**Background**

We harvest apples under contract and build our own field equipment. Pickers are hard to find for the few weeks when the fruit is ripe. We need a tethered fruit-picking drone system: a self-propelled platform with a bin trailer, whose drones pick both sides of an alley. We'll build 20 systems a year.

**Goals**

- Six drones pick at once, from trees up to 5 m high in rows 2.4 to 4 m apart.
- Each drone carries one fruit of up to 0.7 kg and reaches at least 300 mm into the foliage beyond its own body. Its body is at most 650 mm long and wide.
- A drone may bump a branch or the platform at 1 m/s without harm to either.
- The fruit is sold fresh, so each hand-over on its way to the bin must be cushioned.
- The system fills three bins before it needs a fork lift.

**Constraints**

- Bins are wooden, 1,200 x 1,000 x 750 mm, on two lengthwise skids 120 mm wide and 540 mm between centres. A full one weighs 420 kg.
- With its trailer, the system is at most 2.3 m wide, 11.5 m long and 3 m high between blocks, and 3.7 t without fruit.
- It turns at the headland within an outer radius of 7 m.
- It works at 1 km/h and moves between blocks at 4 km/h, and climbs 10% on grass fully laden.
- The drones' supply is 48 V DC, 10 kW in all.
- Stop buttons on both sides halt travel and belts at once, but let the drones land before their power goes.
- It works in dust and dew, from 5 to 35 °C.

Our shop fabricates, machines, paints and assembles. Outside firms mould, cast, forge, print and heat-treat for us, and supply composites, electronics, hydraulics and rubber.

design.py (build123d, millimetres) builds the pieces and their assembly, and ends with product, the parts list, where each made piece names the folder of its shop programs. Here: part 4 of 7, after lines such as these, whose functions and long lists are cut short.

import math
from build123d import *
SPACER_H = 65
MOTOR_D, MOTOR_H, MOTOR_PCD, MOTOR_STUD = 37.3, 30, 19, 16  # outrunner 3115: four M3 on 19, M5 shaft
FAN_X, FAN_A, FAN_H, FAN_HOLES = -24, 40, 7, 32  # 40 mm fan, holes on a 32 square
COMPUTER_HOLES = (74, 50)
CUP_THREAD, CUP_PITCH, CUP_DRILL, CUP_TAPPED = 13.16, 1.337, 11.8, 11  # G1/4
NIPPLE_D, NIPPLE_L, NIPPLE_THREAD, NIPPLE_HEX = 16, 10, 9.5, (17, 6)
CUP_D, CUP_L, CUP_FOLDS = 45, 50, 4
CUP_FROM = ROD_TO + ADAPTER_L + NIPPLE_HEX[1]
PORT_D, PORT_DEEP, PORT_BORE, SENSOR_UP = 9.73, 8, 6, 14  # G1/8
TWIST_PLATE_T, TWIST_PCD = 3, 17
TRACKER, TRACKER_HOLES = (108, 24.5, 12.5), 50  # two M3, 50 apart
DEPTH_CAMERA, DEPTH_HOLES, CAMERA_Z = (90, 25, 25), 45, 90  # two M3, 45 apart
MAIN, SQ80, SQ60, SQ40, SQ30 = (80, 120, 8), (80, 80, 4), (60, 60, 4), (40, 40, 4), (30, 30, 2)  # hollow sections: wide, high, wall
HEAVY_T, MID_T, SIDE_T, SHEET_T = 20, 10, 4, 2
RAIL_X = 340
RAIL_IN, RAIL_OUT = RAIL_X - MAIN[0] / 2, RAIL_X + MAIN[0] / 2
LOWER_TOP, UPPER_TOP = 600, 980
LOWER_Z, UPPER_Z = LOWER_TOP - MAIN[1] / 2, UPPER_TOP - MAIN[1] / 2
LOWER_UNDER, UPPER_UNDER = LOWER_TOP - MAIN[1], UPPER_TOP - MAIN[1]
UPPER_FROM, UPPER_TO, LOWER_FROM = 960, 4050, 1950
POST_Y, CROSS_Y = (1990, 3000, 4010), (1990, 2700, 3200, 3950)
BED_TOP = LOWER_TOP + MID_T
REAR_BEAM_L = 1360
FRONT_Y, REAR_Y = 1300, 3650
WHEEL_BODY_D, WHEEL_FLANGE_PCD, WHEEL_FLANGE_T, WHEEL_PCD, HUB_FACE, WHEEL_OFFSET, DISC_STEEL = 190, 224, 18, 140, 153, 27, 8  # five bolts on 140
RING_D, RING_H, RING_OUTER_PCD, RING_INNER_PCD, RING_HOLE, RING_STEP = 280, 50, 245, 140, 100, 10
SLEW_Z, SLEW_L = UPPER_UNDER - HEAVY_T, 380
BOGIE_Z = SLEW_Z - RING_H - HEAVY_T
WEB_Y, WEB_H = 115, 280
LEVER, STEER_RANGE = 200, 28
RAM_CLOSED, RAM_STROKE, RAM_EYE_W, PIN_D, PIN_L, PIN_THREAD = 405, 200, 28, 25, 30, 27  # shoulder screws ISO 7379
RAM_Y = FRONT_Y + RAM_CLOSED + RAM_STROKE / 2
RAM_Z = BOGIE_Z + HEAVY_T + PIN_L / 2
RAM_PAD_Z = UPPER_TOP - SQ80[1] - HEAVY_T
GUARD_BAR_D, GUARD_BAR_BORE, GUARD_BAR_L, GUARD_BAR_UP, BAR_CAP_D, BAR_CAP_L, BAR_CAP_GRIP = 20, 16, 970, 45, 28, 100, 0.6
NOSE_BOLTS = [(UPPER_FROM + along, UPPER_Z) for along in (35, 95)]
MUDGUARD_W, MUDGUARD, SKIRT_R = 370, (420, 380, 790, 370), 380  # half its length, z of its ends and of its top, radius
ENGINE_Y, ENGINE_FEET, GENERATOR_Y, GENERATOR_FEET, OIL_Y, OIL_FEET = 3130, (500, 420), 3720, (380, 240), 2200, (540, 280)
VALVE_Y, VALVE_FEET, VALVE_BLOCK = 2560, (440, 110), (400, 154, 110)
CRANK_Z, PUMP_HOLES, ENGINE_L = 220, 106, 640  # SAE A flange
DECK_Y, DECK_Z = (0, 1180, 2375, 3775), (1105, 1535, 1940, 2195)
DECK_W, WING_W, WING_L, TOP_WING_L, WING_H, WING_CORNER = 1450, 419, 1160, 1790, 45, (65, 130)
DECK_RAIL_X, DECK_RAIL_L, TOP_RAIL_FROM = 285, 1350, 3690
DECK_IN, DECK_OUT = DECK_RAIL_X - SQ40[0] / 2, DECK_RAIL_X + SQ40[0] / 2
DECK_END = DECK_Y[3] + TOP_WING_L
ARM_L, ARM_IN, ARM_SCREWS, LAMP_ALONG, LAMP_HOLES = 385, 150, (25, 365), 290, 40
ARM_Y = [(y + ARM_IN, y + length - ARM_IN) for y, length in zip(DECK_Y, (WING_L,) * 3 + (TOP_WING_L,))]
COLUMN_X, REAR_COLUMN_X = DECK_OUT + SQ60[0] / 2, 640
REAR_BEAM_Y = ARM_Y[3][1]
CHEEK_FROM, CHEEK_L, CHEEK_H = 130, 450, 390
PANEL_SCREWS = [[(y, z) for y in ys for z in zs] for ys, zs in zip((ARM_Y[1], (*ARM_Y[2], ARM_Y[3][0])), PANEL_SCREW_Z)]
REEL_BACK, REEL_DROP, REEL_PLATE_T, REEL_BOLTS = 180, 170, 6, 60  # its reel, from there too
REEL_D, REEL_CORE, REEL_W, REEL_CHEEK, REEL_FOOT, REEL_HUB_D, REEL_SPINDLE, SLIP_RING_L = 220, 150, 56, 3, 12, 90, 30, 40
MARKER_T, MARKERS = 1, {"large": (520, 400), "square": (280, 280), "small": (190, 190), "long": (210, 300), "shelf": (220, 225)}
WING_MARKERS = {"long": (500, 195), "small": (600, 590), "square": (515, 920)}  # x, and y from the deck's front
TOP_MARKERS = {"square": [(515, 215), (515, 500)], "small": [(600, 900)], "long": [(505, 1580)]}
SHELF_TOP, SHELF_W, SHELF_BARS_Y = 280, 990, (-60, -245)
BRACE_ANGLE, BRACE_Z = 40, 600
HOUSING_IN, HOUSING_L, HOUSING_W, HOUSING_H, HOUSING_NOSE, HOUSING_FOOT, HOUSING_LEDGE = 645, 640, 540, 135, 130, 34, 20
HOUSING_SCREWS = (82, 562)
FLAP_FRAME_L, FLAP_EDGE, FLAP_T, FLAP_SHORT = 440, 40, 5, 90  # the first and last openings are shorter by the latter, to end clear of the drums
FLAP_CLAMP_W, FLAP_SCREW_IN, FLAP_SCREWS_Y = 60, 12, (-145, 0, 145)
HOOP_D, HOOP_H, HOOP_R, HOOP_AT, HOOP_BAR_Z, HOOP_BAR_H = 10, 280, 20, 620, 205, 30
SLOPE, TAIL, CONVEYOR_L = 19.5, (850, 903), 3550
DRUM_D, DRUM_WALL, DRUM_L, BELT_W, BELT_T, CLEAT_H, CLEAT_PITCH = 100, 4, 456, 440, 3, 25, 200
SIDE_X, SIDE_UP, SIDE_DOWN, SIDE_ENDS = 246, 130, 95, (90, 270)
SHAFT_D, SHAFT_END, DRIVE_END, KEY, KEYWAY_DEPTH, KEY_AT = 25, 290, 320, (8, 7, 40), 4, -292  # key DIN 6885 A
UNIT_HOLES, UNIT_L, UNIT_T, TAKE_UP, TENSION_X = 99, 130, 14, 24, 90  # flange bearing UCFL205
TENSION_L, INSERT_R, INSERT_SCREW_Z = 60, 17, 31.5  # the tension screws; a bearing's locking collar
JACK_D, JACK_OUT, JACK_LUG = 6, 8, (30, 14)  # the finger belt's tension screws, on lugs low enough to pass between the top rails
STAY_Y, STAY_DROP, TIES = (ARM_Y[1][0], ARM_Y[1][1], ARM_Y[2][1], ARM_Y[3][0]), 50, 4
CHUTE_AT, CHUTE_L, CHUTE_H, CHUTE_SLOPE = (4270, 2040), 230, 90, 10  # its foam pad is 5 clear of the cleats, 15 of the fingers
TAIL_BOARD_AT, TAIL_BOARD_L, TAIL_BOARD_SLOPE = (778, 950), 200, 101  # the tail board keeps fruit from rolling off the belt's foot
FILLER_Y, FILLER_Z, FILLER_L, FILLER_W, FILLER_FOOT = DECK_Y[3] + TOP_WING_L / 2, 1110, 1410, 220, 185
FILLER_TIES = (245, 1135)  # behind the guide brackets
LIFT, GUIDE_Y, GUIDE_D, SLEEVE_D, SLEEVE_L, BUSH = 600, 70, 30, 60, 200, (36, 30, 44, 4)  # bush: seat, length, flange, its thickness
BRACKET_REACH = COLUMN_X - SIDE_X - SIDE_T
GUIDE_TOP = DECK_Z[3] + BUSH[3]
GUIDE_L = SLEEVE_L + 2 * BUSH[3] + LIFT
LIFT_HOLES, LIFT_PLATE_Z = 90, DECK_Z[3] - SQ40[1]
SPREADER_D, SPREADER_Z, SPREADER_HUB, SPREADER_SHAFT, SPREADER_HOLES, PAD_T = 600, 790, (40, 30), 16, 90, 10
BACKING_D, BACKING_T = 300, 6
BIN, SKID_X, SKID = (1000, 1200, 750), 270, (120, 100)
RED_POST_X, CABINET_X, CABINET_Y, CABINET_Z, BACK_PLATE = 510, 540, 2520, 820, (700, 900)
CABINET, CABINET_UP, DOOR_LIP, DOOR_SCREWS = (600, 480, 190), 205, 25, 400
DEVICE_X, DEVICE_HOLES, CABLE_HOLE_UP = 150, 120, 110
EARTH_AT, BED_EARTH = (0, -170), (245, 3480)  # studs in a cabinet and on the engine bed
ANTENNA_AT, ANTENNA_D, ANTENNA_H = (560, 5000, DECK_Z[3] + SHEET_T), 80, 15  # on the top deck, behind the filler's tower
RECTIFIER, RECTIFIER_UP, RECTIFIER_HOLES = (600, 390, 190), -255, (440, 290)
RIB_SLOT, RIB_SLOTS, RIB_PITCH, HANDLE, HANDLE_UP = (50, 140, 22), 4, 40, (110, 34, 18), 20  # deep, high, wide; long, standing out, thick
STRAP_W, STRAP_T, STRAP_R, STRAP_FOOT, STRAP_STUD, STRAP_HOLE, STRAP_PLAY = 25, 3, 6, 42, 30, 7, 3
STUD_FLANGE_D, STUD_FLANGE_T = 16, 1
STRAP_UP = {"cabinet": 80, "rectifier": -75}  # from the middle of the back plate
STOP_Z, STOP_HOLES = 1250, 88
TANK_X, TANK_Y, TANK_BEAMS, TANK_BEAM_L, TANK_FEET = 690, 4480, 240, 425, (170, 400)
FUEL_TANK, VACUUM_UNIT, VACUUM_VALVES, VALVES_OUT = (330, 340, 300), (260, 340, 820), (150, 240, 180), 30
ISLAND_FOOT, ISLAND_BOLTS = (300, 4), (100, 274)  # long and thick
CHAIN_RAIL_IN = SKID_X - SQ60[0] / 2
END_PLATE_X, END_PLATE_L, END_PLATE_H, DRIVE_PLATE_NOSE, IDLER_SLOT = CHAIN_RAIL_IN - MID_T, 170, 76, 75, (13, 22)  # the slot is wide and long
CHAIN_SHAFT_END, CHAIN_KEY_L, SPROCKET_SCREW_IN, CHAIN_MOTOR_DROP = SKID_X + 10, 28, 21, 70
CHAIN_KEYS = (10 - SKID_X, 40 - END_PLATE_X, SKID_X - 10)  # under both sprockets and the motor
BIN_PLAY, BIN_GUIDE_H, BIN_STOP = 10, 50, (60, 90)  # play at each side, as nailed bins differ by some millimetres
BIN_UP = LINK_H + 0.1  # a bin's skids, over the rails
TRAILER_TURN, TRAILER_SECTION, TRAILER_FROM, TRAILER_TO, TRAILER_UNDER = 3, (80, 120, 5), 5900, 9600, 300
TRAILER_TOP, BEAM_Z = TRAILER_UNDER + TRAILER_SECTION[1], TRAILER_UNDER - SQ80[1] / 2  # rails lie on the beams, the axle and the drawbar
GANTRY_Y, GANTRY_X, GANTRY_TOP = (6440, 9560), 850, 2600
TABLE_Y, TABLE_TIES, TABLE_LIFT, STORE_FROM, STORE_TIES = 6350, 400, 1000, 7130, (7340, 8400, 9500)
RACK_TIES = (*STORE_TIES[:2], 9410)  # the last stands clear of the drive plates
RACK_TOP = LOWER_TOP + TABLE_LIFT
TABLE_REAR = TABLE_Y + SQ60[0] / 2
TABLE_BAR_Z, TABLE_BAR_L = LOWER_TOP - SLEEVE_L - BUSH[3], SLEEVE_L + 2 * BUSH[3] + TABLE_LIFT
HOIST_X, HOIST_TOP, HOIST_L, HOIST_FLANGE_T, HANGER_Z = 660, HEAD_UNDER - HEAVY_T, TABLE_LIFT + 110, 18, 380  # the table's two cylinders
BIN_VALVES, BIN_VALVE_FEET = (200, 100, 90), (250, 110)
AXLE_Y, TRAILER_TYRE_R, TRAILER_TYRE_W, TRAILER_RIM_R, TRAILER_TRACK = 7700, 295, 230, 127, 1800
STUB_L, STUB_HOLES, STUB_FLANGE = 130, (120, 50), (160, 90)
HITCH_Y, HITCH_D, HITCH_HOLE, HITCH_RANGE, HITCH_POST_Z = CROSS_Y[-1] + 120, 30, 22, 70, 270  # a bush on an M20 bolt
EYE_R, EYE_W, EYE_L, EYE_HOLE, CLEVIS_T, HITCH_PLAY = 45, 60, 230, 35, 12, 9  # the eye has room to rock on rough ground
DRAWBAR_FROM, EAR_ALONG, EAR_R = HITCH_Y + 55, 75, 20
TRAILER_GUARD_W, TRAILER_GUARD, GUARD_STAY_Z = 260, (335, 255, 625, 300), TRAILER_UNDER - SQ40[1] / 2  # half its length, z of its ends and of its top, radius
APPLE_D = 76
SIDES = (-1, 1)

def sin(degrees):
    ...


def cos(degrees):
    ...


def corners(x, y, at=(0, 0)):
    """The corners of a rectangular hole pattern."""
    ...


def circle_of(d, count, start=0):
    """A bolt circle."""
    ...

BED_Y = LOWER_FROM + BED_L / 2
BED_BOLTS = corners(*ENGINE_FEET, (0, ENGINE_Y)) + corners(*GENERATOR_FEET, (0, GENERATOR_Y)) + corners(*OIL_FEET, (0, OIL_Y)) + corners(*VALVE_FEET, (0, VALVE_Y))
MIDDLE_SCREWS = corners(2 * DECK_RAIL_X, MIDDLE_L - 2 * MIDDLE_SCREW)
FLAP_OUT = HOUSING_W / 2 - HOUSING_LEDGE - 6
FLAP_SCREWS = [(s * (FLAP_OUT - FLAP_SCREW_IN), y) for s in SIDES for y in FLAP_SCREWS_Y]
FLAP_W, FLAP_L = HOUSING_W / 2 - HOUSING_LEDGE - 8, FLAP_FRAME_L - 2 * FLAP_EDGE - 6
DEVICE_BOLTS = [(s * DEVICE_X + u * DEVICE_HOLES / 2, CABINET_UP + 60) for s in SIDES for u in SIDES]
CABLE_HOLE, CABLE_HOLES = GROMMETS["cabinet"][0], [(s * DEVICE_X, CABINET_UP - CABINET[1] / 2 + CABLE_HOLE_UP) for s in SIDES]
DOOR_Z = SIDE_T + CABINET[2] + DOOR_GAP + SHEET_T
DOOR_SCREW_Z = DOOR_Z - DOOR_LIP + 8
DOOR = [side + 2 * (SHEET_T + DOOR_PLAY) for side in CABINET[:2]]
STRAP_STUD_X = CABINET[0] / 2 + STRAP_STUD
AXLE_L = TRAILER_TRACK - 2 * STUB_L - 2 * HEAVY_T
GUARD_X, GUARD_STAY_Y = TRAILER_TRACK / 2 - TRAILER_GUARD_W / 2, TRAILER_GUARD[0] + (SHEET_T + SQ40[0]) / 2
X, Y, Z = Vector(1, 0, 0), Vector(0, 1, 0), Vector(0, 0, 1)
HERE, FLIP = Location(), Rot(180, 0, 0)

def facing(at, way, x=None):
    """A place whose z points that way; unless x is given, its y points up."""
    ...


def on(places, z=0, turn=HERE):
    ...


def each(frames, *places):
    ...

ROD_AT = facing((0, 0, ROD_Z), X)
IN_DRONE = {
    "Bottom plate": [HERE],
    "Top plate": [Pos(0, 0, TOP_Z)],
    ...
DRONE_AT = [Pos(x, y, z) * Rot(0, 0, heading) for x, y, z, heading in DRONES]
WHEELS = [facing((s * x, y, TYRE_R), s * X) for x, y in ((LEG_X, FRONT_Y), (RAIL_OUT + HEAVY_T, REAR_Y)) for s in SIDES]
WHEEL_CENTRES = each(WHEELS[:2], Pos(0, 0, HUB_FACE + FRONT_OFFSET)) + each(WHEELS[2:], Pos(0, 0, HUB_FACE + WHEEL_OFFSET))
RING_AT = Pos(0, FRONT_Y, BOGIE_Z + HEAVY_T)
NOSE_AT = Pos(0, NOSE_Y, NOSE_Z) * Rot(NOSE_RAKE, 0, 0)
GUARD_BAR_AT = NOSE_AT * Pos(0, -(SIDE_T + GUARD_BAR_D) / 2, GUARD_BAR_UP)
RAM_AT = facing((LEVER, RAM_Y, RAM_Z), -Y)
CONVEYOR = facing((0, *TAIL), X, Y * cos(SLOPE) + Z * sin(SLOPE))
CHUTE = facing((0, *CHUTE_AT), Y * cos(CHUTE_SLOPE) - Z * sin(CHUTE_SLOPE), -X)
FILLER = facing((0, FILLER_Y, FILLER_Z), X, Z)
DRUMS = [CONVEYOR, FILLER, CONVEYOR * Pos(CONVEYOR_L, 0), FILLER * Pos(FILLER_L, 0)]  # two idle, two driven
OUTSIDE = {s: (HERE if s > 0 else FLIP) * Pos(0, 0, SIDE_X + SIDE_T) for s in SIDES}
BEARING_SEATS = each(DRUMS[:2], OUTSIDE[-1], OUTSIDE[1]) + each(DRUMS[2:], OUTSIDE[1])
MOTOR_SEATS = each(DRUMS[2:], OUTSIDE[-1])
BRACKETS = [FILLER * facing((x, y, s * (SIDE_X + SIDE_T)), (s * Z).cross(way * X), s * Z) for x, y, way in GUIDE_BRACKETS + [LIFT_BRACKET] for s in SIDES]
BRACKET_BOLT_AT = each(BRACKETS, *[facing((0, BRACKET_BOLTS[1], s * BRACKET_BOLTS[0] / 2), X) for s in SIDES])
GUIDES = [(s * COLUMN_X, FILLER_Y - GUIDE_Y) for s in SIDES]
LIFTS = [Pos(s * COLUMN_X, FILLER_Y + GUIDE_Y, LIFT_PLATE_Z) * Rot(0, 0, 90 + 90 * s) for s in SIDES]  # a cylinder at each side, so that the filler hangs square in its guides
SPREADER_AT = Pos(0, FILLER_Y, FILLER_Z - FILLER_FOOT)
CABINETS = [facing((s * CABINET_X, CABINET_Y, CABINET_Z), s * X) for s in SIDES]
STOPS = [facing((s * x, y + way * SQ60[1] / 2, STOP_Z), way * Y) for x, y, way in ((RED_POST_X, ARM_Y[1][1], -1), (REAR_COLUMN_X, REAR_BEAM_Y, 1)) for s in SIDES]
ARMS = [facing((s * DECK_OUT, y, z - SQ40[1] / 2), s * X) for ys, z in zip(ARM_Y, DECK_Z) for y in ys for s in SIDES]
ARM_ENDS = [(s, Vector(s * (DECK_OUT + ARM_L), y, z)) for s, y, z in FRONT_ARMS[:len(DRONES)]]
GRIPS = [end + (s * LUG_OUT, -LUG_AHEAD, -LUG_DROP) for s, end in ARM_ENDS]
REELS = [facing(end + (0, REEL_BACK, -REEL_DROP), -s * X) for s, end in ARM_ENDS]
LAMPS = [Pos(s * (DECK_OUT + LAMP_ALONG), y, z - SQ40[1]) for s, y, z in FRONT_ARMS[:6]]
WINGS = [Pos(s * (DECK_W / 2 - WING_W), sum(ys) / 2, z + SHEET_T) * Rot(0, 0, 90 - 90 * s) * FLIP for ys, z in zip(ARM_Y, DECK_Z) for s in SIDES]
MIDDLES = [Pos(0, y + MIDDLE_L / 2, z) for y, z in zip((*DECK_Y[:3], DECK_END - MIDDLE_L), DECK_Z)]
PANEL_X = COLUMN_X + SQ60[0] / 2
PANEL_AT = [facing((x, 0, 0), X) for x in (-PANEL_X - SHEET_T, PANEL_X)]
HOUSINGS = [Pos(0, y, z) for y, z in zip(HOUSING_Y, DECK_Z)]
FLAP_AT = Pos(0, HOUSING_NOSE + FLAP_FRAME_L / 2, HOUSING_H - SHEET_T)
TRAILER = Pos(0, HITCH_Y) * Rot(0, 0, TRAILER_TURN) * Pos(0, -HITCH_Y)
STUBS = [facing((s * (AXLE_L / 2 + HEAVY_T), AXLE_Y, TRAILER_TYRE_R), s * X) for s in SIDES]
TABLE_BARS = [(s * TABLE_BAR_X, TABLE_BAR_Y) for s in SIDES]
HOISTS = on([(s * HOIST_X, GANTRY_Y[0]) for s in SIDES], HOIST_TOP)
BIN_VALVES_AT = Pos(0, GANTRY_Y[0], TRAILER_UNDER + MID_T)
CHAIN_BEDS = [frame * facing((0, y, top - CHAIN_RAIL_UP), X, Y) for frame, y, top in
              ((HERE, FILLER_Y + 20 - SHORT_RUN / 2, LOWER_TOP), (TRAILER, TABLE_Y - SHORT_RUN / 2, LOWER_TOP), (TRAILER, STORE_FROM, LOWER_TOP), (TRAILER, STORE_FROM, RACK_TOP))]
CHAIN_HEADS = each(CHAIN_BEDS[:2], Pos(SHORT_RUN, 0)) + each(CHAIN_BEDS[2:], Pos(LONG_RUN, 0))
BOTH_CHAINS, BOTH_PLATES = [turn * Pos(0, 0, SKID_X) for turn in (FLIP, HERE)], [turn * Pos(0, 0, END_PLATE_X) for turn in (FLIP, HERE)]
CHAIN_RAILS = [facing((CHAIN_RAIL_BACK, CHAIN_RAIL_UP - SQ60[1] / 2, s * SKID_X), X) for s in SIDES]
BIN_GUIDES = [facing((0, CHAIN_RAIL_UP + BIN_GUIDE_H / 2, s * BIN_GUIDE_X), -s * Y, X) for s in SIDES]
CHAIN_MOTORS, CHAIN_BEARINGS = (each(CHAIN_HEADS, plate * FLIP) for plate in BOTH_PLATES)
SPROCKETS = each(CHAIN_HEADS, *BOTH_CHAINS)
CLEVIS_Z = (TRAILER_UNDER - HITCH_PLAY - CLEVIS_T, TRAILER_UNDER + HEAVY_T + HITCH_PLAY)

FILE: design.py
DOORS = each(CABINETS, Pos(0, CABINET_UP, DOOR_Z) * FLIP)
STRAP_STUDS = each(CABINETS, *on([(s * STRAP_STUD_X, up) for up in STRAP_UP.values() for s in SIDES], SIDE_T))
EARTHS = each(CABINETS, Pos(EARTH_AT[0], CABINET_UP + EARTH_AT[1], SIDE_T + SHEET_T)) + each(DOORS, Pos(EARTH_AT[0], -EARTH_AT[1], SHEET_T)) + [Pos(*BED_EARTH, BED_TOP) * Rot(0, 0, 90)]
TENSIONERS = [CONVEYOR * OUTSIDE[s] * facing((0, 0, 12), X) for s in SIDES]
JACKS = [FILLER * OUTSIDE[s] * facing((0, 0, JACK_OUT), X) for s in SIDES]


def columns(deck, ys):
    return [Pos(s * COLUMN_X, y, UPPER_TOP) * Rot(0, 0, -90 * s) for y in ys for s in SIDES]


def markers(kind):
    lower = [Pos(s * WING_MARKERS[kind][0], y + WING_MARKERS[kind][1], z + SHEET_T) for y, z in zip(DECK_Y[:3], DECK_Z) for s in SIDES]
    return lower + on([(s * x, DECK_Y[3] + y) for x, y in TOP_MARKERS[kind] for s in SIDES], DECK_Z[3] + SHEET_T)


TABLE_TIES_Y = (TABLE_Y - TABLE_TIES, TABLE_Y + TABLE_TIES)
TABLE_Z, RACK_Z = LOWER_TOP - SQ60[1] / 2, RACK_TOP - SQ60[1] / 2
ON_TRAILER = {
    "Trailer rail": [facing((s * RAIL_X, TRAILER_FROM, TRAILER_UNDER + TRAILER_SECTION[1] / 2), Y) for s in SIDES],
    "Trailer tie": [facing((-RAIL_IN, y, TRAILER_UNDER + SQ60[1] / 2), X) for y in TABLE_TIES_Y],
    "Trailer beam": [facing((-GANTRY_X - SQ80[0] / 2, y, BEAM_Z), X) for y in GANTRY_Y],
    "Axle beam": [facing((-AXLE_L / 2, AXLE_Y, BEAM_Z), X)],
    "Drawbar": [facing((0, DRAWBAR_FROM, BEAM_Z), Y)],
    "Drawbar eye": [Pos(0, HITCH_Y, TRAILER_UNDER)],
    "Stub plate": each(STUBS, Pos(0, 0, -HEAVY_T)),
    "Trailer stub": STUBS,
    "Trailer rim": each(STUBS, Pos(0, 0, STUB_L)),
    "Trailer tyre": each(STUBS, Pos(0, 0, STUB_L)),
    "Stub bolt": each(STUBS, *on(corners(*STUB_HOLES), -HEAVY_T, FLIP)),
    "Trailer guard": [facing((x, AXLE_Y, 0), X) for x in (-GUARD_X - TRAILER_GUARD_W, GUARD_X)],
    "Guard stay": [facing((s * RAIL_IN, AXLE_Y + u * GUARD_STAY_Y, GUARD_STAY_Z), s * X) for s in SIDES for u in SIDES],
    "Guard hoop": on([(s * TRAILER_TRACK / 2, AXLE_Y - GUARD_STAY_Y) for s in SIDES], GUARD_STAY_Z + SQ40[1] / 2),
    "Gantry post": on([(s * GANTRY_X, y) for y in GANTRY_Y for s in SIDES], TRAILER_UNDER),
    "Gantry head": [facing((-GANTRY_X - SQ60[0] / 2, y, GANTRY_TOP - SQ60[1] / 2), X) for y in GANTRY_Y],
    "Gantry side": [facing((s * GANTRY_X, GANTRY_Y[0] + SQ60[0] / 2, z), Y) for z in (RACK_Z, GANTRY_TOP - SQ60[1] / 2) for s in SIDES],
    # The lift table rests on the first two stands; the others carry the store.
    "Stand": on([(0, y) for y in TABLE_TIES_Y], TRAILER_UNDER + SQ60[1]) + on([(s * (RAIL_IN + SQ60[0] / 2), y) for y in STORE_TIES for s in SIDES], TRAILER_TOP),
    "Chain tie": [facing((-CHAIN_RAIL_IN, y, z), X) for ys, z in (((*TABLE_TIES_Y, TABLE_Y), TABLE_Z), (RACK_TIES, RACK_Z)) for y in ys],
    "Chain arm": [facing((s * RAIL_IN, y, z), s * X) for ys, z in (([TABLE_Y], TABLE_Z), (STORE_TIES, RACK_Z)) for y in ys for s in SIDES],
    "Guide stay": [facing((s * RAIL_IN, y, TABLE_Z), s * X) for y in TABLE_TIES_Y for s in SIDES],
    "Bin stop": [facing((s * (RAIL_IN + BIN_STOP[0] / 2), STORE_TIES[-1] + SQ60[0] / 2, top + 5), Y) for top in (LOWER_TOP, RACK_TOP) for s in SIDES],
    "Table sleeve": on(TABLE_BARS, LOWER_TOP - SLEEVE_L),
    "Table bush": on(TABLE_BARS, LOWER_TOP) + on(TABLE_BARS, LOWER_TOP - SLEEVE_L, FLIP),
    "Table bar": on(TABLE_BARS, TABLE_BAR_Z),
    "Bar lug": [facing((x, y, z - s * MID_T / 2), s * Z, s * X) for z in (TABLE_BAR_Z - MID_T / 2, TABLE_BAR_Z + TABLE_BAR_L + MID_T / 2) for s, (x, y) in zip(SIDES, TABLE_BARS)],
    "Table bar bolt": on(TABLE_BARS, TABLE_BAR_Z - MID_T, FLIP) + on(TABLE_BARS, TABLE_BAR_Z + TABLE_BAR_L + MID_T),
    "Table hanger": [facing((s * HOIST_X, TABLE_REAR, HANGER_Z), X) for s in SIDES],
    "Hanger bolt": on([(s * HOIST_X, GANTRY_Y[0]) for s in SIDES], HANGER_Z - MID_T, FLIP),
    "Hoist pad": HOISTS,
    "Hoist barrel": HOISTS,
    "Hoist rod": HOISTS,
    "Hoist bolt": each(HOISTS, *on(circle_of(LIFT_HOLES, 2), -HOIST_FLANGE_T, FLIP)),
    "Valve plate": [BIN_VALVES_AT * Pos(0, 0, -MID_T)],
    "Bin valves": [BIN_VALVES_AT],
    "Valve bolt": each([BIN_VALVES_AT], *on(corners(*BIN_VALVE_FEET), MID_T)),
}

AT = {name: each(DRONE_AT, *places) for name, places in IN_DRONE.items()} | {name: each([TRAILER], *places) for name, places in ON_TRAILER.items()} | {
    # chassis
    "Lower rail": [facing((s * RAIL_X, LOWER_FROM, LOWER_Z), Y) for s in SIDES],
    "Upper rail": [facing((s * RAIL_X, UPPER_FROM, UPPER_Z), Y) for s in SIDES],
    "Rear beam": [facing((-REAR_BEAM_L / 2, REAR_BEAM_Y, LOWER_Z), X)],
    "Cross member": [facing((-RAIL_IN, y, top - SQ80[1] / 2), X) for y, top in [(y, LOWER_TOP) for y in CROSS_Y] + [(RAM_Y, UPPER_TOP)]],
    "Chassis post": on([(s * RAIL_X, y) for y in POST_Y for s in SIDES], LOWER_TOP),
    "Engine bed": [Pos(0, BED_Y, LOWER_TOP)],
    "Axle plate": each(WHEELS[2:], Pos(0, 0, -HEAVY_T)),
    "Slew plate": [Pos(0, FRONT_Y, SLEW_Z)],
    "Ram boss": [Pos(LEVER, RAM_Y, RAM_Z + PIN_L / 2)],
    "Ram pad": [Pos(LEVER, RAM_Y, RAM_PAD_Z)],
    "Guard bar": [GUARD_BAR_AT * facing((-GUARD_BAR_L / 2, 0, 0), X)],
    "Bar cap": [GUARD_BAR_AT * facing((s * GUARD_BAR_L / 2, 0, 0), s * X) for s in SIDES],
    "Nose guard": [NOSE_AT],
    "Nose bolt": [facing((s * (RAIL_OUT + SIDE_T), y, z), s * X) for y, z in NOSE_BOLTS for s in SIDES],
    "Mudguard": [facing((x, REAR_Y, 0), X) for x in (-RAIL_OUT - MUDGUARD_W, RAIL_OUT)],
    "Mudguard skirt": [facing((s * (RAIL_OUT + MUDGUARD_W), REAR_Y, 0), s * X) for s in SIDES],
    "Hitch post": [Pos(0, CROSS_Y[-1], HITCH_POST_Z)],
    "Front stop": [facing((s * RAIL_X, UPPER_TO, LOWER_TOP + BIN_UP + BIN_STOP[1] / 2), Y) for s in SIDES],
    "Clevis plate": [Pos(0, HITCH_Y, z) for z in CLEVIS_Z],
    "Tank beam": [facing((s * RAIL_OUT, TANK_Y + u * TANK_BEAMS / 2, LOWER_TOP - SQ80[1] / 2), s * X) for s in SIDES for u in SIDES],
    "Tank plate": on([(s * TANK_X, TANK_Y) for s in SIDES], LOWER_TOP),
    "Short outrigger": [facing((s * RAIL_OUT, ARM_Y[1][1], z), s * X) for s in SIDES for z in (LOWER_Z, UPPER_Z)],
    "Long outrigger": [facing((s * RAIL_OUT, CABINET_Y + CABINET[0] / 2, z), s * X) for s in SIDES for z in (LOWER_Z, UPPER_Z)],
    "Cabinet post": on([(s * RED_POST_X, ARM_Y[1][1]) for s in SIDES], LOWER_UNDER),
    # running gear
    "Bogie plate": [Pos(0, FRONT_Y, BOGIE_Z)],
    "Bogie leg": each(WHEELS[:2], Pos(0, 0, -HEAVY_T)),
    "Bogie web": [facing((0, FRONT_Y + s * WEB_Y, BOGIE_Z - WEB_H / 2), s * Y) for s in SIDES],
    "Slewing outer ring": [RING_AT],
    "Slewing inner ring": [RING_AT],
    "Outer ring bolt": each([RING_AT], *on(circle_of(RING_OUTER_PCD, 8, 22.5), RING_STEP, FLIP)),
    "Inner ring bolt": each([RING_AT], *on(circle_of(RING_INNER_PCD, 6, 30), -HEAVY_T, FLIP)),
    "Steering barrel": [RAM_AT],
    "Steering rod": [RAM_AT * Pos(0, 0, RAM_STROKE / 2)],
    "Shoulder screw": [Pos(LEVER, FRONT_Y, RAM_Z + PIN_L / 2), Pos(LEVER, RAM_Y, RAM_Z - PIN_L / 2) * FLIP],
    "Wheel motor": WHEELS,
    "Wheel hub": WHEELS,
    "Wheel motor bolt": each(WHEELS, *on(circle_of(WHEEL_FLANGE_PCD, 4, 45), WHEEL_FLANGE_T)),
    "Front rim": WHEEL_CENTRES[:2],

    "Front tyre": [facing(at.position, X) for at in WHEEL_CENTRES[:2]],
    "Rim": WHEEL_CENTRES[2:],
    "Tyre": [facing(at.position, X) for at in WHEEL_CENTRES[2:]],
    "Wheel bolt": each(WHEELS, *on(circle_of(WHEEL_PCD, 5), HUB_FACE + DISC_STEEL)),
    # power
    "Engine": [Pos(0, ENGINE_Y, BED_TOP)],
    "Generator": [Pos(0, GENERATOR_Y, BED_TOP)],
    "Pump": [facing((0, ENGINE_Y - ENGINE_L / 2, BED_TOP + CRANK_Z), -Y)],
    "Pump bolt": [facing((x, ENGINE_Y - ENGINE_L / 2 - 14, BED_TOP + CRANK_Z), -Y) for x, _ in circle_of(PUMP_HOLES, 2)],
    "Oil tank": [Pos(0, OIL_Y, BED_TOP)],
    "Valve block": [Pos(0, VALVE_Y, BED_TOP)],
    "Bed bolt": on(BED_BOLTS, BED_TOP + MID_T),
    "Fuel tank": [Pos(-TANK_X, TANK_Y, BED_TOP)],
    "Vacuum unit": [Pos(TANK_X, TANK_Y, BED_TOP)],
    "Vacuum valves": [Pos(TANK_X + VALVES_OUT, TANK_Y, BED_TOP + VACUUM_UNIT[2])],
    "Island bolt": on(corners(*ISLAND_BOLTS, (TANK_X + VALVES_OUT, TANK_Y)), BED_TOP + VACUUM_UNIT[2] + ISLAND_FOOT[1]),
    "Tank bolt": on([p for s in SIDES for p in corners(*TANK_FEET, (s * TANK_X, TANK_Y))], BED_TOP + MID_T),
    "Back plate": CABINETS,
    "Cabinet": each(CABINETS, Pos(0, CABINET_UP, SIDE_T)),
    "Cabinet door": DOORS,
    "Door seal": each(DOORS, Pos(0, 0, SHEET_T)),
    "Cabinet grommet": each(CABINETS, *on(CABLE_HOLES, SIDE_T + SHEET_T)),
    "Earth stud": EARTHS,
    "Earth lug": each(EARTHS, Pos(0, 0, 1)),
    "Earth washer": each(EARTHS, Pos(0, 0, 2)),
    "Earth nut": each(EARTHS, Pos(0, 0, 3.6)),
    "Door screw": each(CABINETS, *[facing((s * DOOR_SCREWS / 2, CABINET_UP + u * DOOR[1] / 2, DOOR_SCREW_Z), u * Y) for u in SIDES for s in SIDES]),
    "Rectifier": each(CABINETS, Pos(0, RECTIFIER_UP, SIDE_T)),
    "Rectifier handle": each(CABINETS, *[facing((s * RECTIFIER[0] / 2, RECTIFIER_UP + HANDLE_UP, SIDE_T + RECTIFIER[2] / 2), s * X, Z) for s in SIDES]),
    "Cabinet strap": each(CABINETS, Pos(0, STRAP_UP["cabinet"] + STRAP_W / 2, SIDE_T + STUD_FLANGE_T) * Rot(90, 0, 0)),
    "Rectifier strap": each(CABINETS, Pos(0, STRAP_UP["rectifier"] + STRAP_W / 2, SIDE_T + STUD_FLANGE_T) * Rot(90, 0, 0)),
    "Strap stud": STRAP_STUDS,
    "Strap nut": each(STRAP_STUDS, Pos(0, 0, STUD_FLANGE_T + STRAP_T)),
    "Safety unit": [CABINETS[0] * Pos(DEVICE_X, DEVICE_BOLTS[0][1], SIDE_T + SHEET_T)],
    "Vehicle controller": [CABINETS[0] * Pos(-DEVICE_X, DEVICE_BOLTS[0][1], SIDE_T + SHEET_T)],
    "Fleet computer": [CABINETS[1] * Pos(DEVICE_X, DEVICE_BOLTS[0][1], SIDE_T + SHEET_T)],
    "Network switch": [CABINETS[1] * Pos(-DEVICE_X, DEVICE_BOLTS[0][1], SIDE_T + SHEET_T)],
    "Cabinet bolt": each(CABINETS, *on(DEVICE_BOLTS + corners(*RECTIFIER_HOLES, (0, RECTIFIER_UP)), 0, FLIP)),
    "Stop station": STOPS,
    "Stop button": STOPS,
    "Station screw": each(STOPS, *on(circle_of(STOP_HOLES, 2, 90), 4)),
    "Antenna": [Pos(*ANTENNA_AT)],
    "Work lamp": LAMPS,
    "Lamp screw": each(LAMPS, *on(circle_of(LAMP_HOLES, 2), -4, FLIP)),
    # decks
    "First column": columns(0, ARM_Y[0][1:]),
    "Second column": columns(1, ARM_Y[1]),
    "Third column": columns(2, ARM_Y[2]),
    "Fourth column": columns(3, ARM_Y[3][:1]),
    "Rear column": on([(s * REAR_COLUMN_X, REAR_BEAM_Y) for s in SIDES], LOWER_TOP),
    "Deck rail": [facing((s * DECK_RAIL_X, y, z - SQ40[1] / 2), Y) for y, z in zip(DECK_Y[:3], DECK_Z) for s in SIDES],
    "Top rail": [facing((s * DECK_RAIL_X, TOP_RAIL_FROM, DECK_Z[3] - SQ40[1] / 2), Y) for s in SIDES],
    "Deck arm": ARMS,
    "Deck tie": [facing((-DECK_IN, y, z - SQ40[1] / 2), X) for y, z in ((-SQ40[0] / 2, DECK_Z[0]), (REAR_BEAM_Y, DECK_Z[3]))],
    "Wing ledge": [facing((s * (DECK_OUT + SQ30[0] / 2 + 10), ys[0] + SQ40[0] / 2, z - SQ30[1] / 2), Y) for ys, z in zip(ARM_Y[:3], DECK_Z) for s in SIDES],
    "Deck cheek": [facing((x, DECK_Y[k] + CHEEK_FROM, DECK_Z[k]), X) for k in (1, 2) for x in (-DECK_IN, DECK_IN - SIDE_T)],
    "Reel plate": [facing(end + (min(s, 0) * REEL_PLATE_T, 0, 0), X) for s, end in ARM_ENDS],
    "Tether lug": [facing(grip - Z * s * MID_T / 2, s * Z, s * X) for grip, (s, _) in zip(GRIPS, ARM_ENDS)],
    "Reel hub": REELS,
    "Reel drum": each(REELS, Pos(0, 0, REEL_FOOT + 0.1)),
    "Reel bolt": each(REELS, *on(circle_of(REEL_BOLTS, 2), -REEL_PLATE_T, FLIP)),
    "Deck socket": [Pos(grip) for grip in GRIPS],
    "Deck ball": [Pos(grip) for grip in GRIPS],
    "Wing": WINGS[:6],
    "Top wing": WINGS[6:],
    "Middle plate": MIDDLES,
    "Front panel": PANEL_AT,
    "Rear panel": PANEL_AT,
    "Panel screw": [facing((s * (PANEL_X + SHEET_T), y, z), s * X) for screws in PANEL_SCREWS for y, z in screws for s in SIDES],
    "Deck screw": each(ARMS, *[facing((0, SQ40[1] / 2 + SHEET_T, x), Y) for x in ARM_SCREWS]) + each(MIDDLES, *on(MIDDLE_SCREWS, SHEET_T)),
    "Large marker": each(MIDDLES, Pos(0, 0, SHEET_T)),
    "Square marker": markers("square"),
    "Small marker": markers("small"),
    "Long marker": markers("long"),
    "Shelf post": on([(s * DECK_RAIL_X, -SQ40[0] / 2) for s in SIDES], SHELF_TOP - SQ40[1]),
    "Shelf brace": [facing((s * DECK_RAIL_X, 0, BRACE_Z), Y * sin(BRACE_ANGLE) + Z * cos(BRACE_ANGLE), Y * cos(BRACE_ANGLE) - Z * sin(BRACE_ANGLE)) for s in SIDES],
    "Shelf bar": [facing((-SHELF_W / 2, y, SHELF_TOP - SQ40[1] / 2), X) for y in SHELF_BARS_Y],
    "Shelf spar": [facing((s * DECK_RAIL_X, SHELF_BARS_Y[0] - SQ40[0] / 2, SHELF_TOP - SQ40[1] / 2), -Y) for s in SIDES],
    "Bow spar": [facing((s * DECK_RAIL_X, SHELF_BARS_Y[1] - SQ40[0] / 2, SHELF_TOP - SQ40[1] / 2), -Y, -s * X) for s in SIDES],
    "Shelf bow": [Pos(0, 0, SHELF_TOP - SQ40[1])],
    "Shelf marker": on([(s * (SHELF_W - MARKERS["shelf"][0]) / 2, sum(SHELF_BARS_Y) / 2) for s in SIDES], SHELF_TOP),
    "Front strip": [Pos(0, 0, DECK_Z[0] + SHEET_T - WING_H)],
    "Housing side": each(HOUSINGS, *[facing((s * HOUSING_W / 2, HOUSING_L / 2 + SHEET_T, 0), -s * Y) for s in SIDES]),
    "Housing nose": each(HOUSINGS, facing((0, 0, 0), X)),
    "Flap frame": each(HOUSINGS[1:3], FLAP_AT),
    "Short flap frame": [HOUSINGS[0] * FLAP_AT, HOUSINGS[3] * FLAP_AT * Rot(0, 0, 180)],
    "Flap": each(HOUSINGS, *[FLAP_AT * Rot(0, 0, 90 - 90 * s) * Pos(FLAP_OUT - FLAP_W / 2, 0, -FLAP_T) for s in SIDES]),
    "Flap clamp": each(HOUSINGS, *[FLAP_AT * Rot(0, 0, 90 - 90 * s) * Pos(FLAP_OUT - FLAP_CLAMP_W / 2, 0, -FLAP_T - SIDE_T) for s in SIDES]),
    "Flap screw": each(HOUSINGS, *each([FLAP_AT], *on(FLAP_SCREWS, SHEET_T))),
    "Hoop": each(HOUSINGS, Pos(0, HOOP_AT, SHEET_T)),
    "Hoop bar": each(HOUSINGS, facing((0, HOOP_AT - HOOP_D / 2, HOOP_BAR_Z), -Y)),
    "Housing screw": each(HOUSINGS, *on([(s * DECK_RAIL_X, y) for y in HOUSING_SCREWS for s in SIDES], SHEET_T)),
    # belts
    "Conveyor side": each([CONVEYOR], Pos(0, 0, -SIDE_X - SIDE_T), Pos(0, 0, SIDE_X)),
    "Slider bed": [CONVEYOR * Pos(CONVEYOR_L / 2, DRUM_D / 2 - 1) * Rot(90, 0, 0)],
    "Belt tie": each([CONVEYOR], *on([(CONVEYOR_L * (k + 0.5) / TIES, 0) for k in range(TIES)], -SIDE_X)) + each([FILLER], *on([(x, 0) for x in FILLER_TIES], -SIDE_X)),
    "Conveyor stay": [facing((s * (SIDE_X + SIDE_T), y, TAIL[1] + (y - TAIL[0]) * sin(SLOPE) / cos(SLOPE) - STAY_DROP), s * X) for y in STAY_Y for s in SIDES],
    "Chute": [CHUTE],
    "Chute pad": [CHUTE * facing((0, SHEET_T, CHUTE_L / 2), Y)],
    "Tail board": [Pos(0, *TAIL_BOARD_AT) * Rot(TAIL_BOARD_SLOPE, 0, 0) * Pos(0, TAIL_BOARD_L / 2)],
    "Tension lug": each(TENSIONERS, Pos(0, 0, TENSION_X)),
    "Tension screw": each(TENSIONERS, Pos(0, 0, UNIT_L / 2 + TENSION_L)),
    "Tension nut": each(TENSIONERS, Pos(0, 0, TENSION_X + MID_T)),
    "Drum shell": each(DRUMS, Pos(0, 0, -DRUM_L / 2)),
    "Drum disc": each(DRUMS, Pos(0, 0, 4 - DRUM_L / 2), Pos(0, 0, DRUM_L / 2 - 4 - MID_T)),
    "Idle shaft": DRUMS[:2],
    "Drive shaft": DRUMS[2:],
    "Key": DRUMS[2:],
    "Bearing housing": BEARING_SEATS,
    "Bearing insert": BEARING_SEATS,
    "Insert screw": each(BEARING_SEATS, facing((0, -SHAFT_D / 2 - 5, INSERT_SCREW_Z), -Y)),
    "Belt motor": MOTOR_SEATS,
    "Belt motor sleeve": MOTOR_SEATS,
    "Bearing bolt": each(BEARING_SEATS + MOTOR_SEATS, *on(circle_of(UNIT_HOLES, 2), -SIDE_T, FLIP)),
    "Bearing nut": each(BEARING_SEATS + MOTOR_SEATS, *on(circle_of(UNIT_HOLES, 2), UNIT_T)),
    "Main belt": [CONVEYOR],
    "Finger belt": [FILLER],
    # bin filler
    "Filler cheek": each([FILLER], Pos(0, 0, -SIDE_X - SIDE_T), Pos(0, 0, SIDE_X)),
    "Filler hood": [FILLER],
    "Filler foot": [SPREADER_AT],
    "Jack lug": each(JACKS, Pos(0, JACK_LUG[1] / 2 - JACK_OUT, TENSION_X)),
    "Jack screw": each(JACKS, Pos(0, 0, UNIT_L / 2 + TENSION_L)),
    "Jack nut": each(JACKS, Pos(0, 0, TENSION_X + MID_T)),
    "Filler bracket": BRACKETS,
    "Bracket bolt": each(BRACKET_BOLT_AT, Pos(0, 0, MID_T)),
    "Bracket nut": each(BRACKET_BOLT_AT, Pos(0, 0, -SIDE_T) * FLIP),
    "Bar bolt": each(BRACKETS, facing((BRACKET_REACH, MID_T, 0), Y)),
    "Guide bar": on(GUIDES, GUIDE_TOP - GUIDE_L),
    "Guide sleeve": on(GUIDES, DECK_Z[3] - SLEEVE_L),
    "Guide bush": on(GUIDES, DECK_Z[3]) + on(GUIDES, DECK_Z[3] - SLEEVE_L, FLIP),
    "Lift plate": each(LIFTS, Pos(-5, 0)),
    "Lift barrel": LIFTS,
    "Lift rod": LIFTS,
    "Lift bolt": each(LIFTS, *on(circle_of(LIFT_HOLES, 2, 90), MID_T)),
    "Spreader motor": [SPREADER_AT * FLIP],
    "Spreader shaft": [SPREADER_AT * FLIP],
    "Spreader bolt": each([SPREADER_AT], *on(circle_of(SPREADER_HOLES, 2), MID_T)),
    "Spreader disc": [Pos(0, FILLER_Y, SPREADER_Z)],
    "Spreader pad": [Pos(0, FILLER_Y, SPREADER_Z + SHEET_T)],
    "Spreader backing": [Pos(0, FILLER_Y, SPREADER_Z - BACKING_T)],
    "Spreader hub": [Pos(0, FILLER_Y, SPREADER_Z)],
    "Spreader set screw": [facing((SPREADER_SHAFT / 2 + 10, FILLER_Y, SPREADER_Z + SPREADER_HUB[1] - 10), X)],
    # bin conveyors
    "Short chain rail": each(CHAIN_BEDS[:2], *CHAIN_RAILS),
    "Long chain rail": each(CHAIN_BEDS[2:], *CHAIN_RAILS),
    "Short bin guide": each(CHAIN_BEDS[:2], *BIN_GUIDES),
    "Long bin guide": each(CHAIN_BEDS[2:], *BIN_GUIDES),
    "Short chain": each(CHAIN_BEDS[:2], *BOTH_CHAINS),
    "Long chain": each(CHAIN_BEDS[2:], *BOTH_CHAINS),
    "Drive plate": each(CHAIN_HEADS, Pos(0, 0, -CHAIN_RAIL_IN), Pos(0, 0, END_PLATE_X)),
    "Idler plate": each(CHAIN_BEDS, *BOTH_PLATES),
    "Idler": each(CHAIN_BEDS, *BOTH_CHAINS),
    "Idler stud": each(CHAIN_BEDS, *BOTH_CHAINS),
    "Idler nut": each(CHAIN_BEDS, *[plate * FLIP for plate in BOTH_PLATES]),
    "Chain shaft": CHAIN_HEADS,
    "Chain key": each(CHAIN_HEADS, *[Pos(0, 0, z) for z in CHAIN_KEYS]),
    "Sprocket": SPROCKETS,
    "Sprocket screw": each(SPROCKETS, facing((-SHAFT_D / 2 - 12, 0, -SPROCKET_SCREW_IN), -X)),
    "Chain motor": CHAIN_MOTORS,
    "Chain motor sleeve": CHAIN_MOTORS,
    "Chain bearing housing": CHAIN_BEARINGS,
    "Chain bearing insert": CHAIN_BEARINGS,
    "Chain insert screw": each(CHAIN_BEARINGS, facing((0, -SHAFT_D / 2 - 5, INSERT_SCREW_Z), -Y)),
    "Chain bolt": each([seat for seats in zip(CHAIN_MOTORS, CHAIN_BEARINGS) for seat in seats], *on(circle_of(UNIT_HOLES, 2), UNIT_T)),
    # hitch, bins and fruit
    "Hitch bush": [Pos(0, HITCH_Y, CLEVIS_Z[0] + CLEVIS_T)],
    "Hitch bolt": [Pos(0, HITCH_Y, CLEVIS_Z[1] + CLEVIS_T)],
    "Hitch nut": [Pos(0, HITCH_Y, CLEVIS_Z[0]) * FLIP],
    "Bin": [Pos(0, FILLER_Y, LOWER_TOP + BIN_UP), TRAILER * Pos(0, STORE_FROM + BIN[1] / 2, RACK_TOP + BIN_UP)],
    "Apple": [HOUSINGS[0] * FLAP_AT * Pos(130, 0, 0.45 * APPLE_D), DRONE_AT[3] * ROD_AT * Pos(0, 0, CUP_FROM + CUP_L + 0.43 * APPLE_D)],
}


BOXES = {}  # round each copy; for the trailer's, as it runs straight


def copies(name, piece):
    placed = [at * piece for at in AT[name]]
    for k, copy in enumerate(placed):
        copy.label = f"{name}-{k + 1}"
        towed = name in ON_TRAILER or AT[name][k].position.Y > DECK_END
        BOXES[copy.label] = (TRAILER.inverse() * copy if towed else copy).bounding_box(optimal=False)
    return placed


def tapped(d, places, z0, z1):
    """A bought unit's tapped holes."""
    pitch = {2.5: 0.45, 3: 0.5, 8: 1.25, 10: 1.5, 12: 1.75, 16: 2}[d]
    return [{"male": False, "d": d, "pitch": pitch, "from": [x, y, z0], "to": [x, y, z1]} for x, y in places]


# Screws and fittings that go into metal without a lock nut are set with threadlocker, which also seals the air fittings.
PIECES = {
    "Bottom plate": {"folder": "bottom_plate", "material": "phenolic laminate", "finish": "#26241f plastic"},
    "Top plate": {"folder": "top_plate", "material": "phenolic laminate", "finish": "#26241f plastic"},
    "Net rim": {"folder": "net_rim", "material": "phenolic laminate", "finish": "#26241f plastic"},
    "Rod": {"folder": "rod", "material": "phenolic laminate", "finish": "#202226 plastic"},
    "Bumper": {"folder": "bumper", "material": "foam", "finish": "#2b7ee6 plastic"},
    "Duct": {"folder": "duct", "material": "PA6", "finish": "#25262b plastic"},
    "Cowl": {"folder": "cowl", "material": "PA12", "finish": "#25262b plastic"},
    "Net disc": {"folder": "net_disc", "material": "PA12", "finish": "#25262b plastic"},
    "Collar": {"folder": "collar", "material": "PA12", "finish": "#25262b plastic"},
    "Camera hood": {"folder": "camera_hood", "material": "PA12", "finish": "#25262b plastic"},
    "Camera bracket": {"folder": "camera_bracket", "material": "PA12", "finish": "#25262b plastic"},
    "Leg": {"folder": "leg", "material": "PA12", "finish": "#25262b plastic"},
    "Tether anchor": {"folder": "tether_anchor", "material": "PA12", "finish": "#25262b plastic"},
    "Board tray": {"folder": "board_tray", "material": "PA12", "finish": "#25262b plastic"},
    "Sensor pod": {"folder": "sensor_pod", "material": "PA12", "finish": "#25262b plastic"},
    "Swivel block": {"folder": "swivel_block", "material": "aluminium 6061-T6", "finish": "aluminium"},
    "Spindle": {"folder": "spindle", "material": "aluminium 6061-T6", "finish": "aluminium"},
    "Cup adapter": {"folder": "cup_adapter", "material": "aluminium 6061-T6", "finish": "black anodised"},
    "Twist plate": {"folder": "twist_plate", "material": "aluminium 5052-H32", "finish": "aluminium"},
    "Power board": {"folder": "power_board", "material": "FR4", "finish": "green"},
    "Flight board": {"folder": "flight_board", "material": "FR4", "finish": "green"},
    "Net": {"bought": "knotless polyester guard net, 16 mm mesh, with a bound hem", "material": "polyester", "finish": "#b4b6b8 plastic", "grams": 60},
    "Motor stator": {"bought": "brushless outrunner motor 3115, 550 KV, 48 V 750 W, shaft 5", "material": "aluminium and copper", "finish": "copper", "grams": 64, "threads": tapped(3, circle_of(MOTOR_PCD, 4), 0, 4)},
    "Motor bell": {"bought": "brushless outrunner motor 3115, 550 KV, 48 V 750 W, shaft 5", "material": "aluminium and steel", "finish": "grey anodised", "grams": 50, "threads": [{"male": True, "d": 5, "pitch": 0.8, "from": [0, 0, MOTOR_H], "to": [0, 0, MOTOR_H + MOTOR_STUD]}]},
    "Left propeller": {"bought": "three-blade propeller 6.8 x 4.5 in, anticlockwise, bore 5", "material": "PA6-GF30", "finish": "#8d9096 plastic", "grams": 8},
    "Right propeller": {"bought": "three-blade propeller 6.8 x 4.5 in, clockwise, bore 5", "material": "PA6-GF30", "finish": "#8d9096 plastic", "grams": 8},
    "Motor controller": {"bought": "brushless speed controller 60 V 20 A", "material": "aluminium", "finish": "black anodised", "grams": 22},
    "Spacer": {"bought": "hexagon standoff M3 x 65, female-female, 5 across flats, aluminium", "material": "aluminium", "finish": "black anodised", "grams": 3.4, "threads": tapped(3, [(0, 0)], 0, 9) + tapped(3, [(0, 0)], SPACER_H, SPACER_H - 9)},
    "Computer": {"bought": "vision computer module on its carrier with heat sink, 12 V 15 W", "material": "aluminium", "finish": "black anodised", "grams": 75, "threads": tapped(3, corners(*COMPUTER_HOLES), 0, 7)},
    "Fan": {"bought": "fan 40 x 40 x 7, 12 V 1 W", "material": "PBT", "finish": "black plastic", "grams": 9, "threads": tapped(3, corners(FAN_HOLES, FAN_HOLES), FAN_H, 0)},
    "Depth camera": {"bought": "stereo depth camera 90 x 25 x 25, USB 5 V 2 W", "material": "aluminium", "finish": "aluminium", "grams": 69, "threads": tapped(3, circle_of(DEPTH_HOLES, 2), 0, 4)},
    "Depth window": {"bought": "stereo depth camera 90 x 25 x 25, USB 5 V 2 W", "material": "glass", "finish": "#12151c plastic", "grams": 3},
    "Tracking camera": {"bought": "stereo tracking camera 108 x 24.5 x 12.5, USB 5 V 1.5 W", "material": "aluminium", "finish": "aluminium", "grams": 51, "threads": tapped(3, circle_of(TRACKER_HOLES, 2), 0, 4)},
    "Tracking window": {"bought": "stereo tracking camera 108 x 24.5 x 12.5, USB 5 V 1.5 W", "material": "glass", "finish": "#12151c plastic", "grams": 4},
    "Range finder": {"bought": "laser range finder 5 V 0.4 W", "material": "ABS", "finish": "black plastic", "grams": 11},
    "Cup nipple": {"bought": "bellows suction cup 45 mm, 4.5 folds, food-grade silicone, G1/4 male, 53 N", "material": "aluminium", "finish": "black anodised", "grams": 8, "threads": [{"male": True, "d": CUP_THREAD, "pitch": CUP_PITCH, "from": [0, 0, -NIPPLE_HEX[1]], "to": [0, 0, -NIPPLE_HEX[1] - NIPPLE_THREAD]}]},
    "Cup": {"bought": "bellows suction cup 45 mm, 4.5 folds, food-grade silicone, G1/4 male, 53 N", "material": "silicone", "finish": "#3f7f9c plastic", "grams": 20},
    "Twist motor": {"bought": "planetary gear motor 22 mm, 104:1, 12 V, 60 rpm, 0.6 N m, encoder", "material": "steel and zinc", "finish": "steel", "grams": 112, "threads": tapped(2.5, circle_of(TWIST_PCD, 4, 45), 0, -4)},
    "Twist shaft": {"bought": "planetary gear motor 22 mm, 104:1, 12 V, 60 rpm, 0.6 N m, encoder", "material": "steel C45", "finish": "steel", "grams": 1.5},
    "Bearing outer ring": {"bought": "sealed ball bearing 16 x 24 x 5", "material": "steel", "finish": "steel", "grams": 4},
    "Bearing inner ring": {"bought": "sealed ball bearing 16 x 24 x 5", "material": "steel", "finish": "steel", "grams": 3},
    "O ring": {"bought": "ORING 21.5x1.5", "material": "rubber NBR"},
    "Floor grommet": {"bought": "push-in rubber grommet for a 14 mm hole, 14 x 10, 1.5 mm panel", "material": "rubber", "finish": "black rubber", "grams": 0.8},
    "Roof grommet": {"bought": "push-in rubber grommet for a 20 mm hole, 20 x 15, 1.5 mm panel", "material": "rubber", "finish": "black rubber", "grams": 1.4},
    "Cabinet grommet": {"bought": "push-in rubber grommet for a 60 mm hole, 60 x 50, 6 mm panel", "material": "rubber", "finish": "black rubber", "grams": 13},  # its membrane, which the cables pierce, is left out
    "Hose fitting": {"bought": "push-in pneumatic fitting G1/8, 6 mm tube, straight, 10 bar", "material": "brass", "finish": "nickel", "grams": 11, "threads": [{"male": True, "d": PORT_D, "pitch": 0.907, "from": [0, 0, 0], "to": [0, 0, -6]}]},
    "Vacuum sensor": {"bought": "vacuum sensor 0 to -100 kPa, M5, 5 V", "material": "PBT", "finish": "black plastic", "grams": 4, "threads": [{"male": True, "d": 5, "pitch": 0.8, "from": [0, 0, 0], "to": [0, 0, -5]}]},
    "Anchor socket": {"bought": "spherical cable grip 16 x 32", "material": "PA6", "finish": "black plastic", "grams": 4},
    "Anchor ball": {"bought": "spherical cable grip 16 x 32", "material": "acetal", "finish": "black plastic", "grams": 6},
    "Cord stop": {"bought": "crimp stop sleeve 4.5 x 5 for 1.5 mm rope", "material": "aluminium", "finish": "aluminium", "grams": 0.2},
    "Deck socket": {"bought": "loose-ball cable fairlead 16 x 32", "material": "PA6", "finish": "black plastic", "grams": 4},
    "Deck ball": {"bought": "loose-ball cable fairlead 16 x 32", "material": "acetal", "finish": "black plastic", "grams": 6},
    "Plate screw": {"bought": "ISO7380 M3x8", "finish": "stainless steel"},
    "Roof screw": {"bought": "ISO7380 M3x8", "finish": "stainless steel"},
    "Rim screw": {"bought": "ISO7380 M3x12", "finish": "stainless steel"},
    "Motor screw": {"bought": "ISO7380 M3x6", "finish": "stainless steel"},
    "Computer screw": {"bought": "ISO7380 M3x8", "finish": "stainless steel"},
    "Fan screw": {"bought": "ISO7380 M3x8", "finish": "stainless steel"},
    "Camera screw": {"bought": "ISO7380 M3x6", "finish": "stainless steel"},
    "Foot screw": {"bought": "ISO7380 M3x10", "finish": "stainless steel"},
    "Twist plate screw": {"bought": "ISO7380 M3x8", "finish": "stainless steel"},
    "Twist motor screw": {"bought": "ISO7380 M2.5x6", "finish": "stainless steel"},
    "Duct screw": {"bought": "TAPPING 2.9x9.5", "finish": "stainless steel"},
    "Board screw": {"bought": "TAPPING 2.9x9.5", "finish": "stainless steel"},
    "Cowl screw": {"bought": "TAPPING 2.9x9.5", "finish": "stainless steel"},
    "Disc screw": {"bought": "TAPPING 2.9x13", "finish": "stainless steel"},
    "Anchor screw": {"bought": "TAPPING 2.9x13", "finish": "stainless steel"},
    "Propeller nut": {"bought": "ISO7040 M5"},
    "Foot nut": {"bought": "ISO10511 M3"},
    "Spindle set screw": {"bought": "ISO4026 M3x4"},
    "Lower rail": {"folder": "lower_rail", "material": "structural steel S355", "finish": "#4fb3a9 paint"},
    "Upper rail": {"folder": "upper_rail", "material": "structural steel S355", "finish": "#4fb3a9 paint"},
    "Rear beam": {"folder": "rear_beam", "material": "structural steel S355", "finish": "#4fb3a9 paint"},
    "Cross member": {"folder": "cross_member", "material": "structural steel S355", "finish": "#4fb3a9 paint"},
    "Chassis post": {"folder": "chassis_post", "material": "structural steel S355", "finish": "#4fb3a9 paint"},
    "Tank beam": {"folder": "tank_beam", "material": "structural steel S355", "finish": "#4fb3a9 paint"},
    "Engine bed": {"folder": "engine_bed", "material": "structural steel S355", "finish": "#4fb3a9 paint"},
    "Axle plate": {"folder": "axle_plate", "material": "structural steel S355", "finish": "#4fb3a9 paint"},
    "Slew plate": {"folder": "slew_plate", "material": "structural steel S355", "finish": "#4fb3a9 paint"},
    "Ram boss": {"folder": "ram_boss", "material": "structural steel S355", "finish": "#4fb3a9 paint"},
    "Ram pad": {"folder": "ram_pad", "material": "structural steel S355", "finish": "#4fb3a9 paint"},
    "Bin stop": {"folder": "bin_stop", "material": "structural steel S355", "finish": "#4fb3a9 paint"},
    "Front stop": {"folder": "front_stop", "material": "structural steel S355", "finish": "#4fb3a9 paint"},
    "Hitch post": {"folder": "hitch_post", "material": "structural steel S355", "finish": "#4fb3a9 paint"},
    "Clevis plate": {"folder": "clevis_plate", "material": "structural steel S355", "finish": "#4fb3a9 paint"},
    "Tank plate": {"folder": "tank_plate", "material": "structural steel S355", "finish": "#4fb3a9 paint"},
    "Bogie plate": {"folder": "bogie_plate", "material": "structural steel S355", "finish": "#2d6f6b paint"},
    "Bogie leg": {"folder": "bogie_leg", "material": "structural steel S355", "finish": "#2d6f6b paint"},
    "Bogie web": {"folder": "bogie_web", "material": "structural steel S355", "finish": "#2d6f6b paint"},
    "Trailer rail": {"folder": "trailer_rail", "material": "structural steel S355", "finish": "#4fb3a9 paint"},
    "Trailer tie": {"folder": "trailer_tie", "material": "structural steel S355", "finish": "#4fb3a9 paint"},
    "Drawbar": {"folder": "drawbar", "material": "structural steel S355", "finish": "#4fb3a9 paint"},
    "Stand": {"folder": "stand", "material": "structural steel S355", "finish": "#4fb3a9 paint"},
    "Chain tie": {"folder": "chain_tie", "material": "structural steel S355", "finish": "#4fb3a9 paint"},
    "Chain arm": {"folder": "chain_arm", "material": "structural steel S355", "finish": "#4fb3a9 paint"},
    "Guide stay": {"folder": "guide_stay", "material": "structural steel S355", "finish": "#4fb3a9 paint"},
    "Short chain rail": {"folder": "short_chain_rail", "material": "structural steel S355", "finish": "#4fb3a9 paint"},
    "Long chain rail": {"folder": "long_chain_rail", "material": "structural steel S355", "finish": "#4fb3a9 paint"},
    "Short bin guide": {"folder": "short_bin_guide", "material": "structural steel S355", "finish": "#4fb3a9 paint"},
    "Long bin guide": {"folder": "long_bin_guide", "material": "structural steel S355", "finish": "#4fb3a9 paint"},
    "Drive plate": {"folder": "drive_plate", "material": "structural steel S355", "finish": "#4fb3a9 paint"},
    "Idler plate": {"folder": "idler_plate", "material": "structural steel S355", "finish": "#4fb3a9 paint"},
    "Bar lug": {"folder": "bar_lug", "material": "structural steel S355", "finish": "#4fb3a9 paint"},
    "Table hanger": {"folder": "table_hanger", "material": "structural steel S355", "finish": "#4fb3a9 paint"},
    "Hoist pad": {"folder": "hoist_pad", "material": "structural steel S355", "finish": "#4fb3a9 paint"},
    "Valve plate": {"folder": "valve_plate", "material": "structural steel S355", "finish": "#4fb3a9 paint"},
    "Table sleeve": {"folder": "guide_sleeve", "material": "structural steel S355", "finish": "#4fb3a9 paint"},
    "Trailer beam": {"folder": "trailer_beam", "material": "structural steel S355", "finish": "#4fb3a9 paint"},
    "Axle beam": {"folder": "axle_beam", "material": "structural steel S355", "finish": "#4fb3a9 paint"},
    "Stub plate": {"folder": "stub_plate", "material": "structural steel S355", "finish": "#4fb3a9 paint"},
    "Gantry head": {"folder": "gantry_head", "material": "structural steel S355", "finish": "#4fb3a9 paint"},
    "Gantry side": {"folder": "gantry_side", "material": "structural steel S355", "finish": "#4fb3a9 paint"},
    "Drawbar eye": {"folder": "drawbar_eye", "material": "structural steel S355", "finish": "#4fb3a9 paint"},
    "Guard stay": {"folder": "guard_stay", "material": "structural steel S355", "finish": "#8fc4c4 paint"},
    "Nose guard": {"folder": "nose_guard", "material": "mild steel S235", "finish": "#2d6f6b paint"},
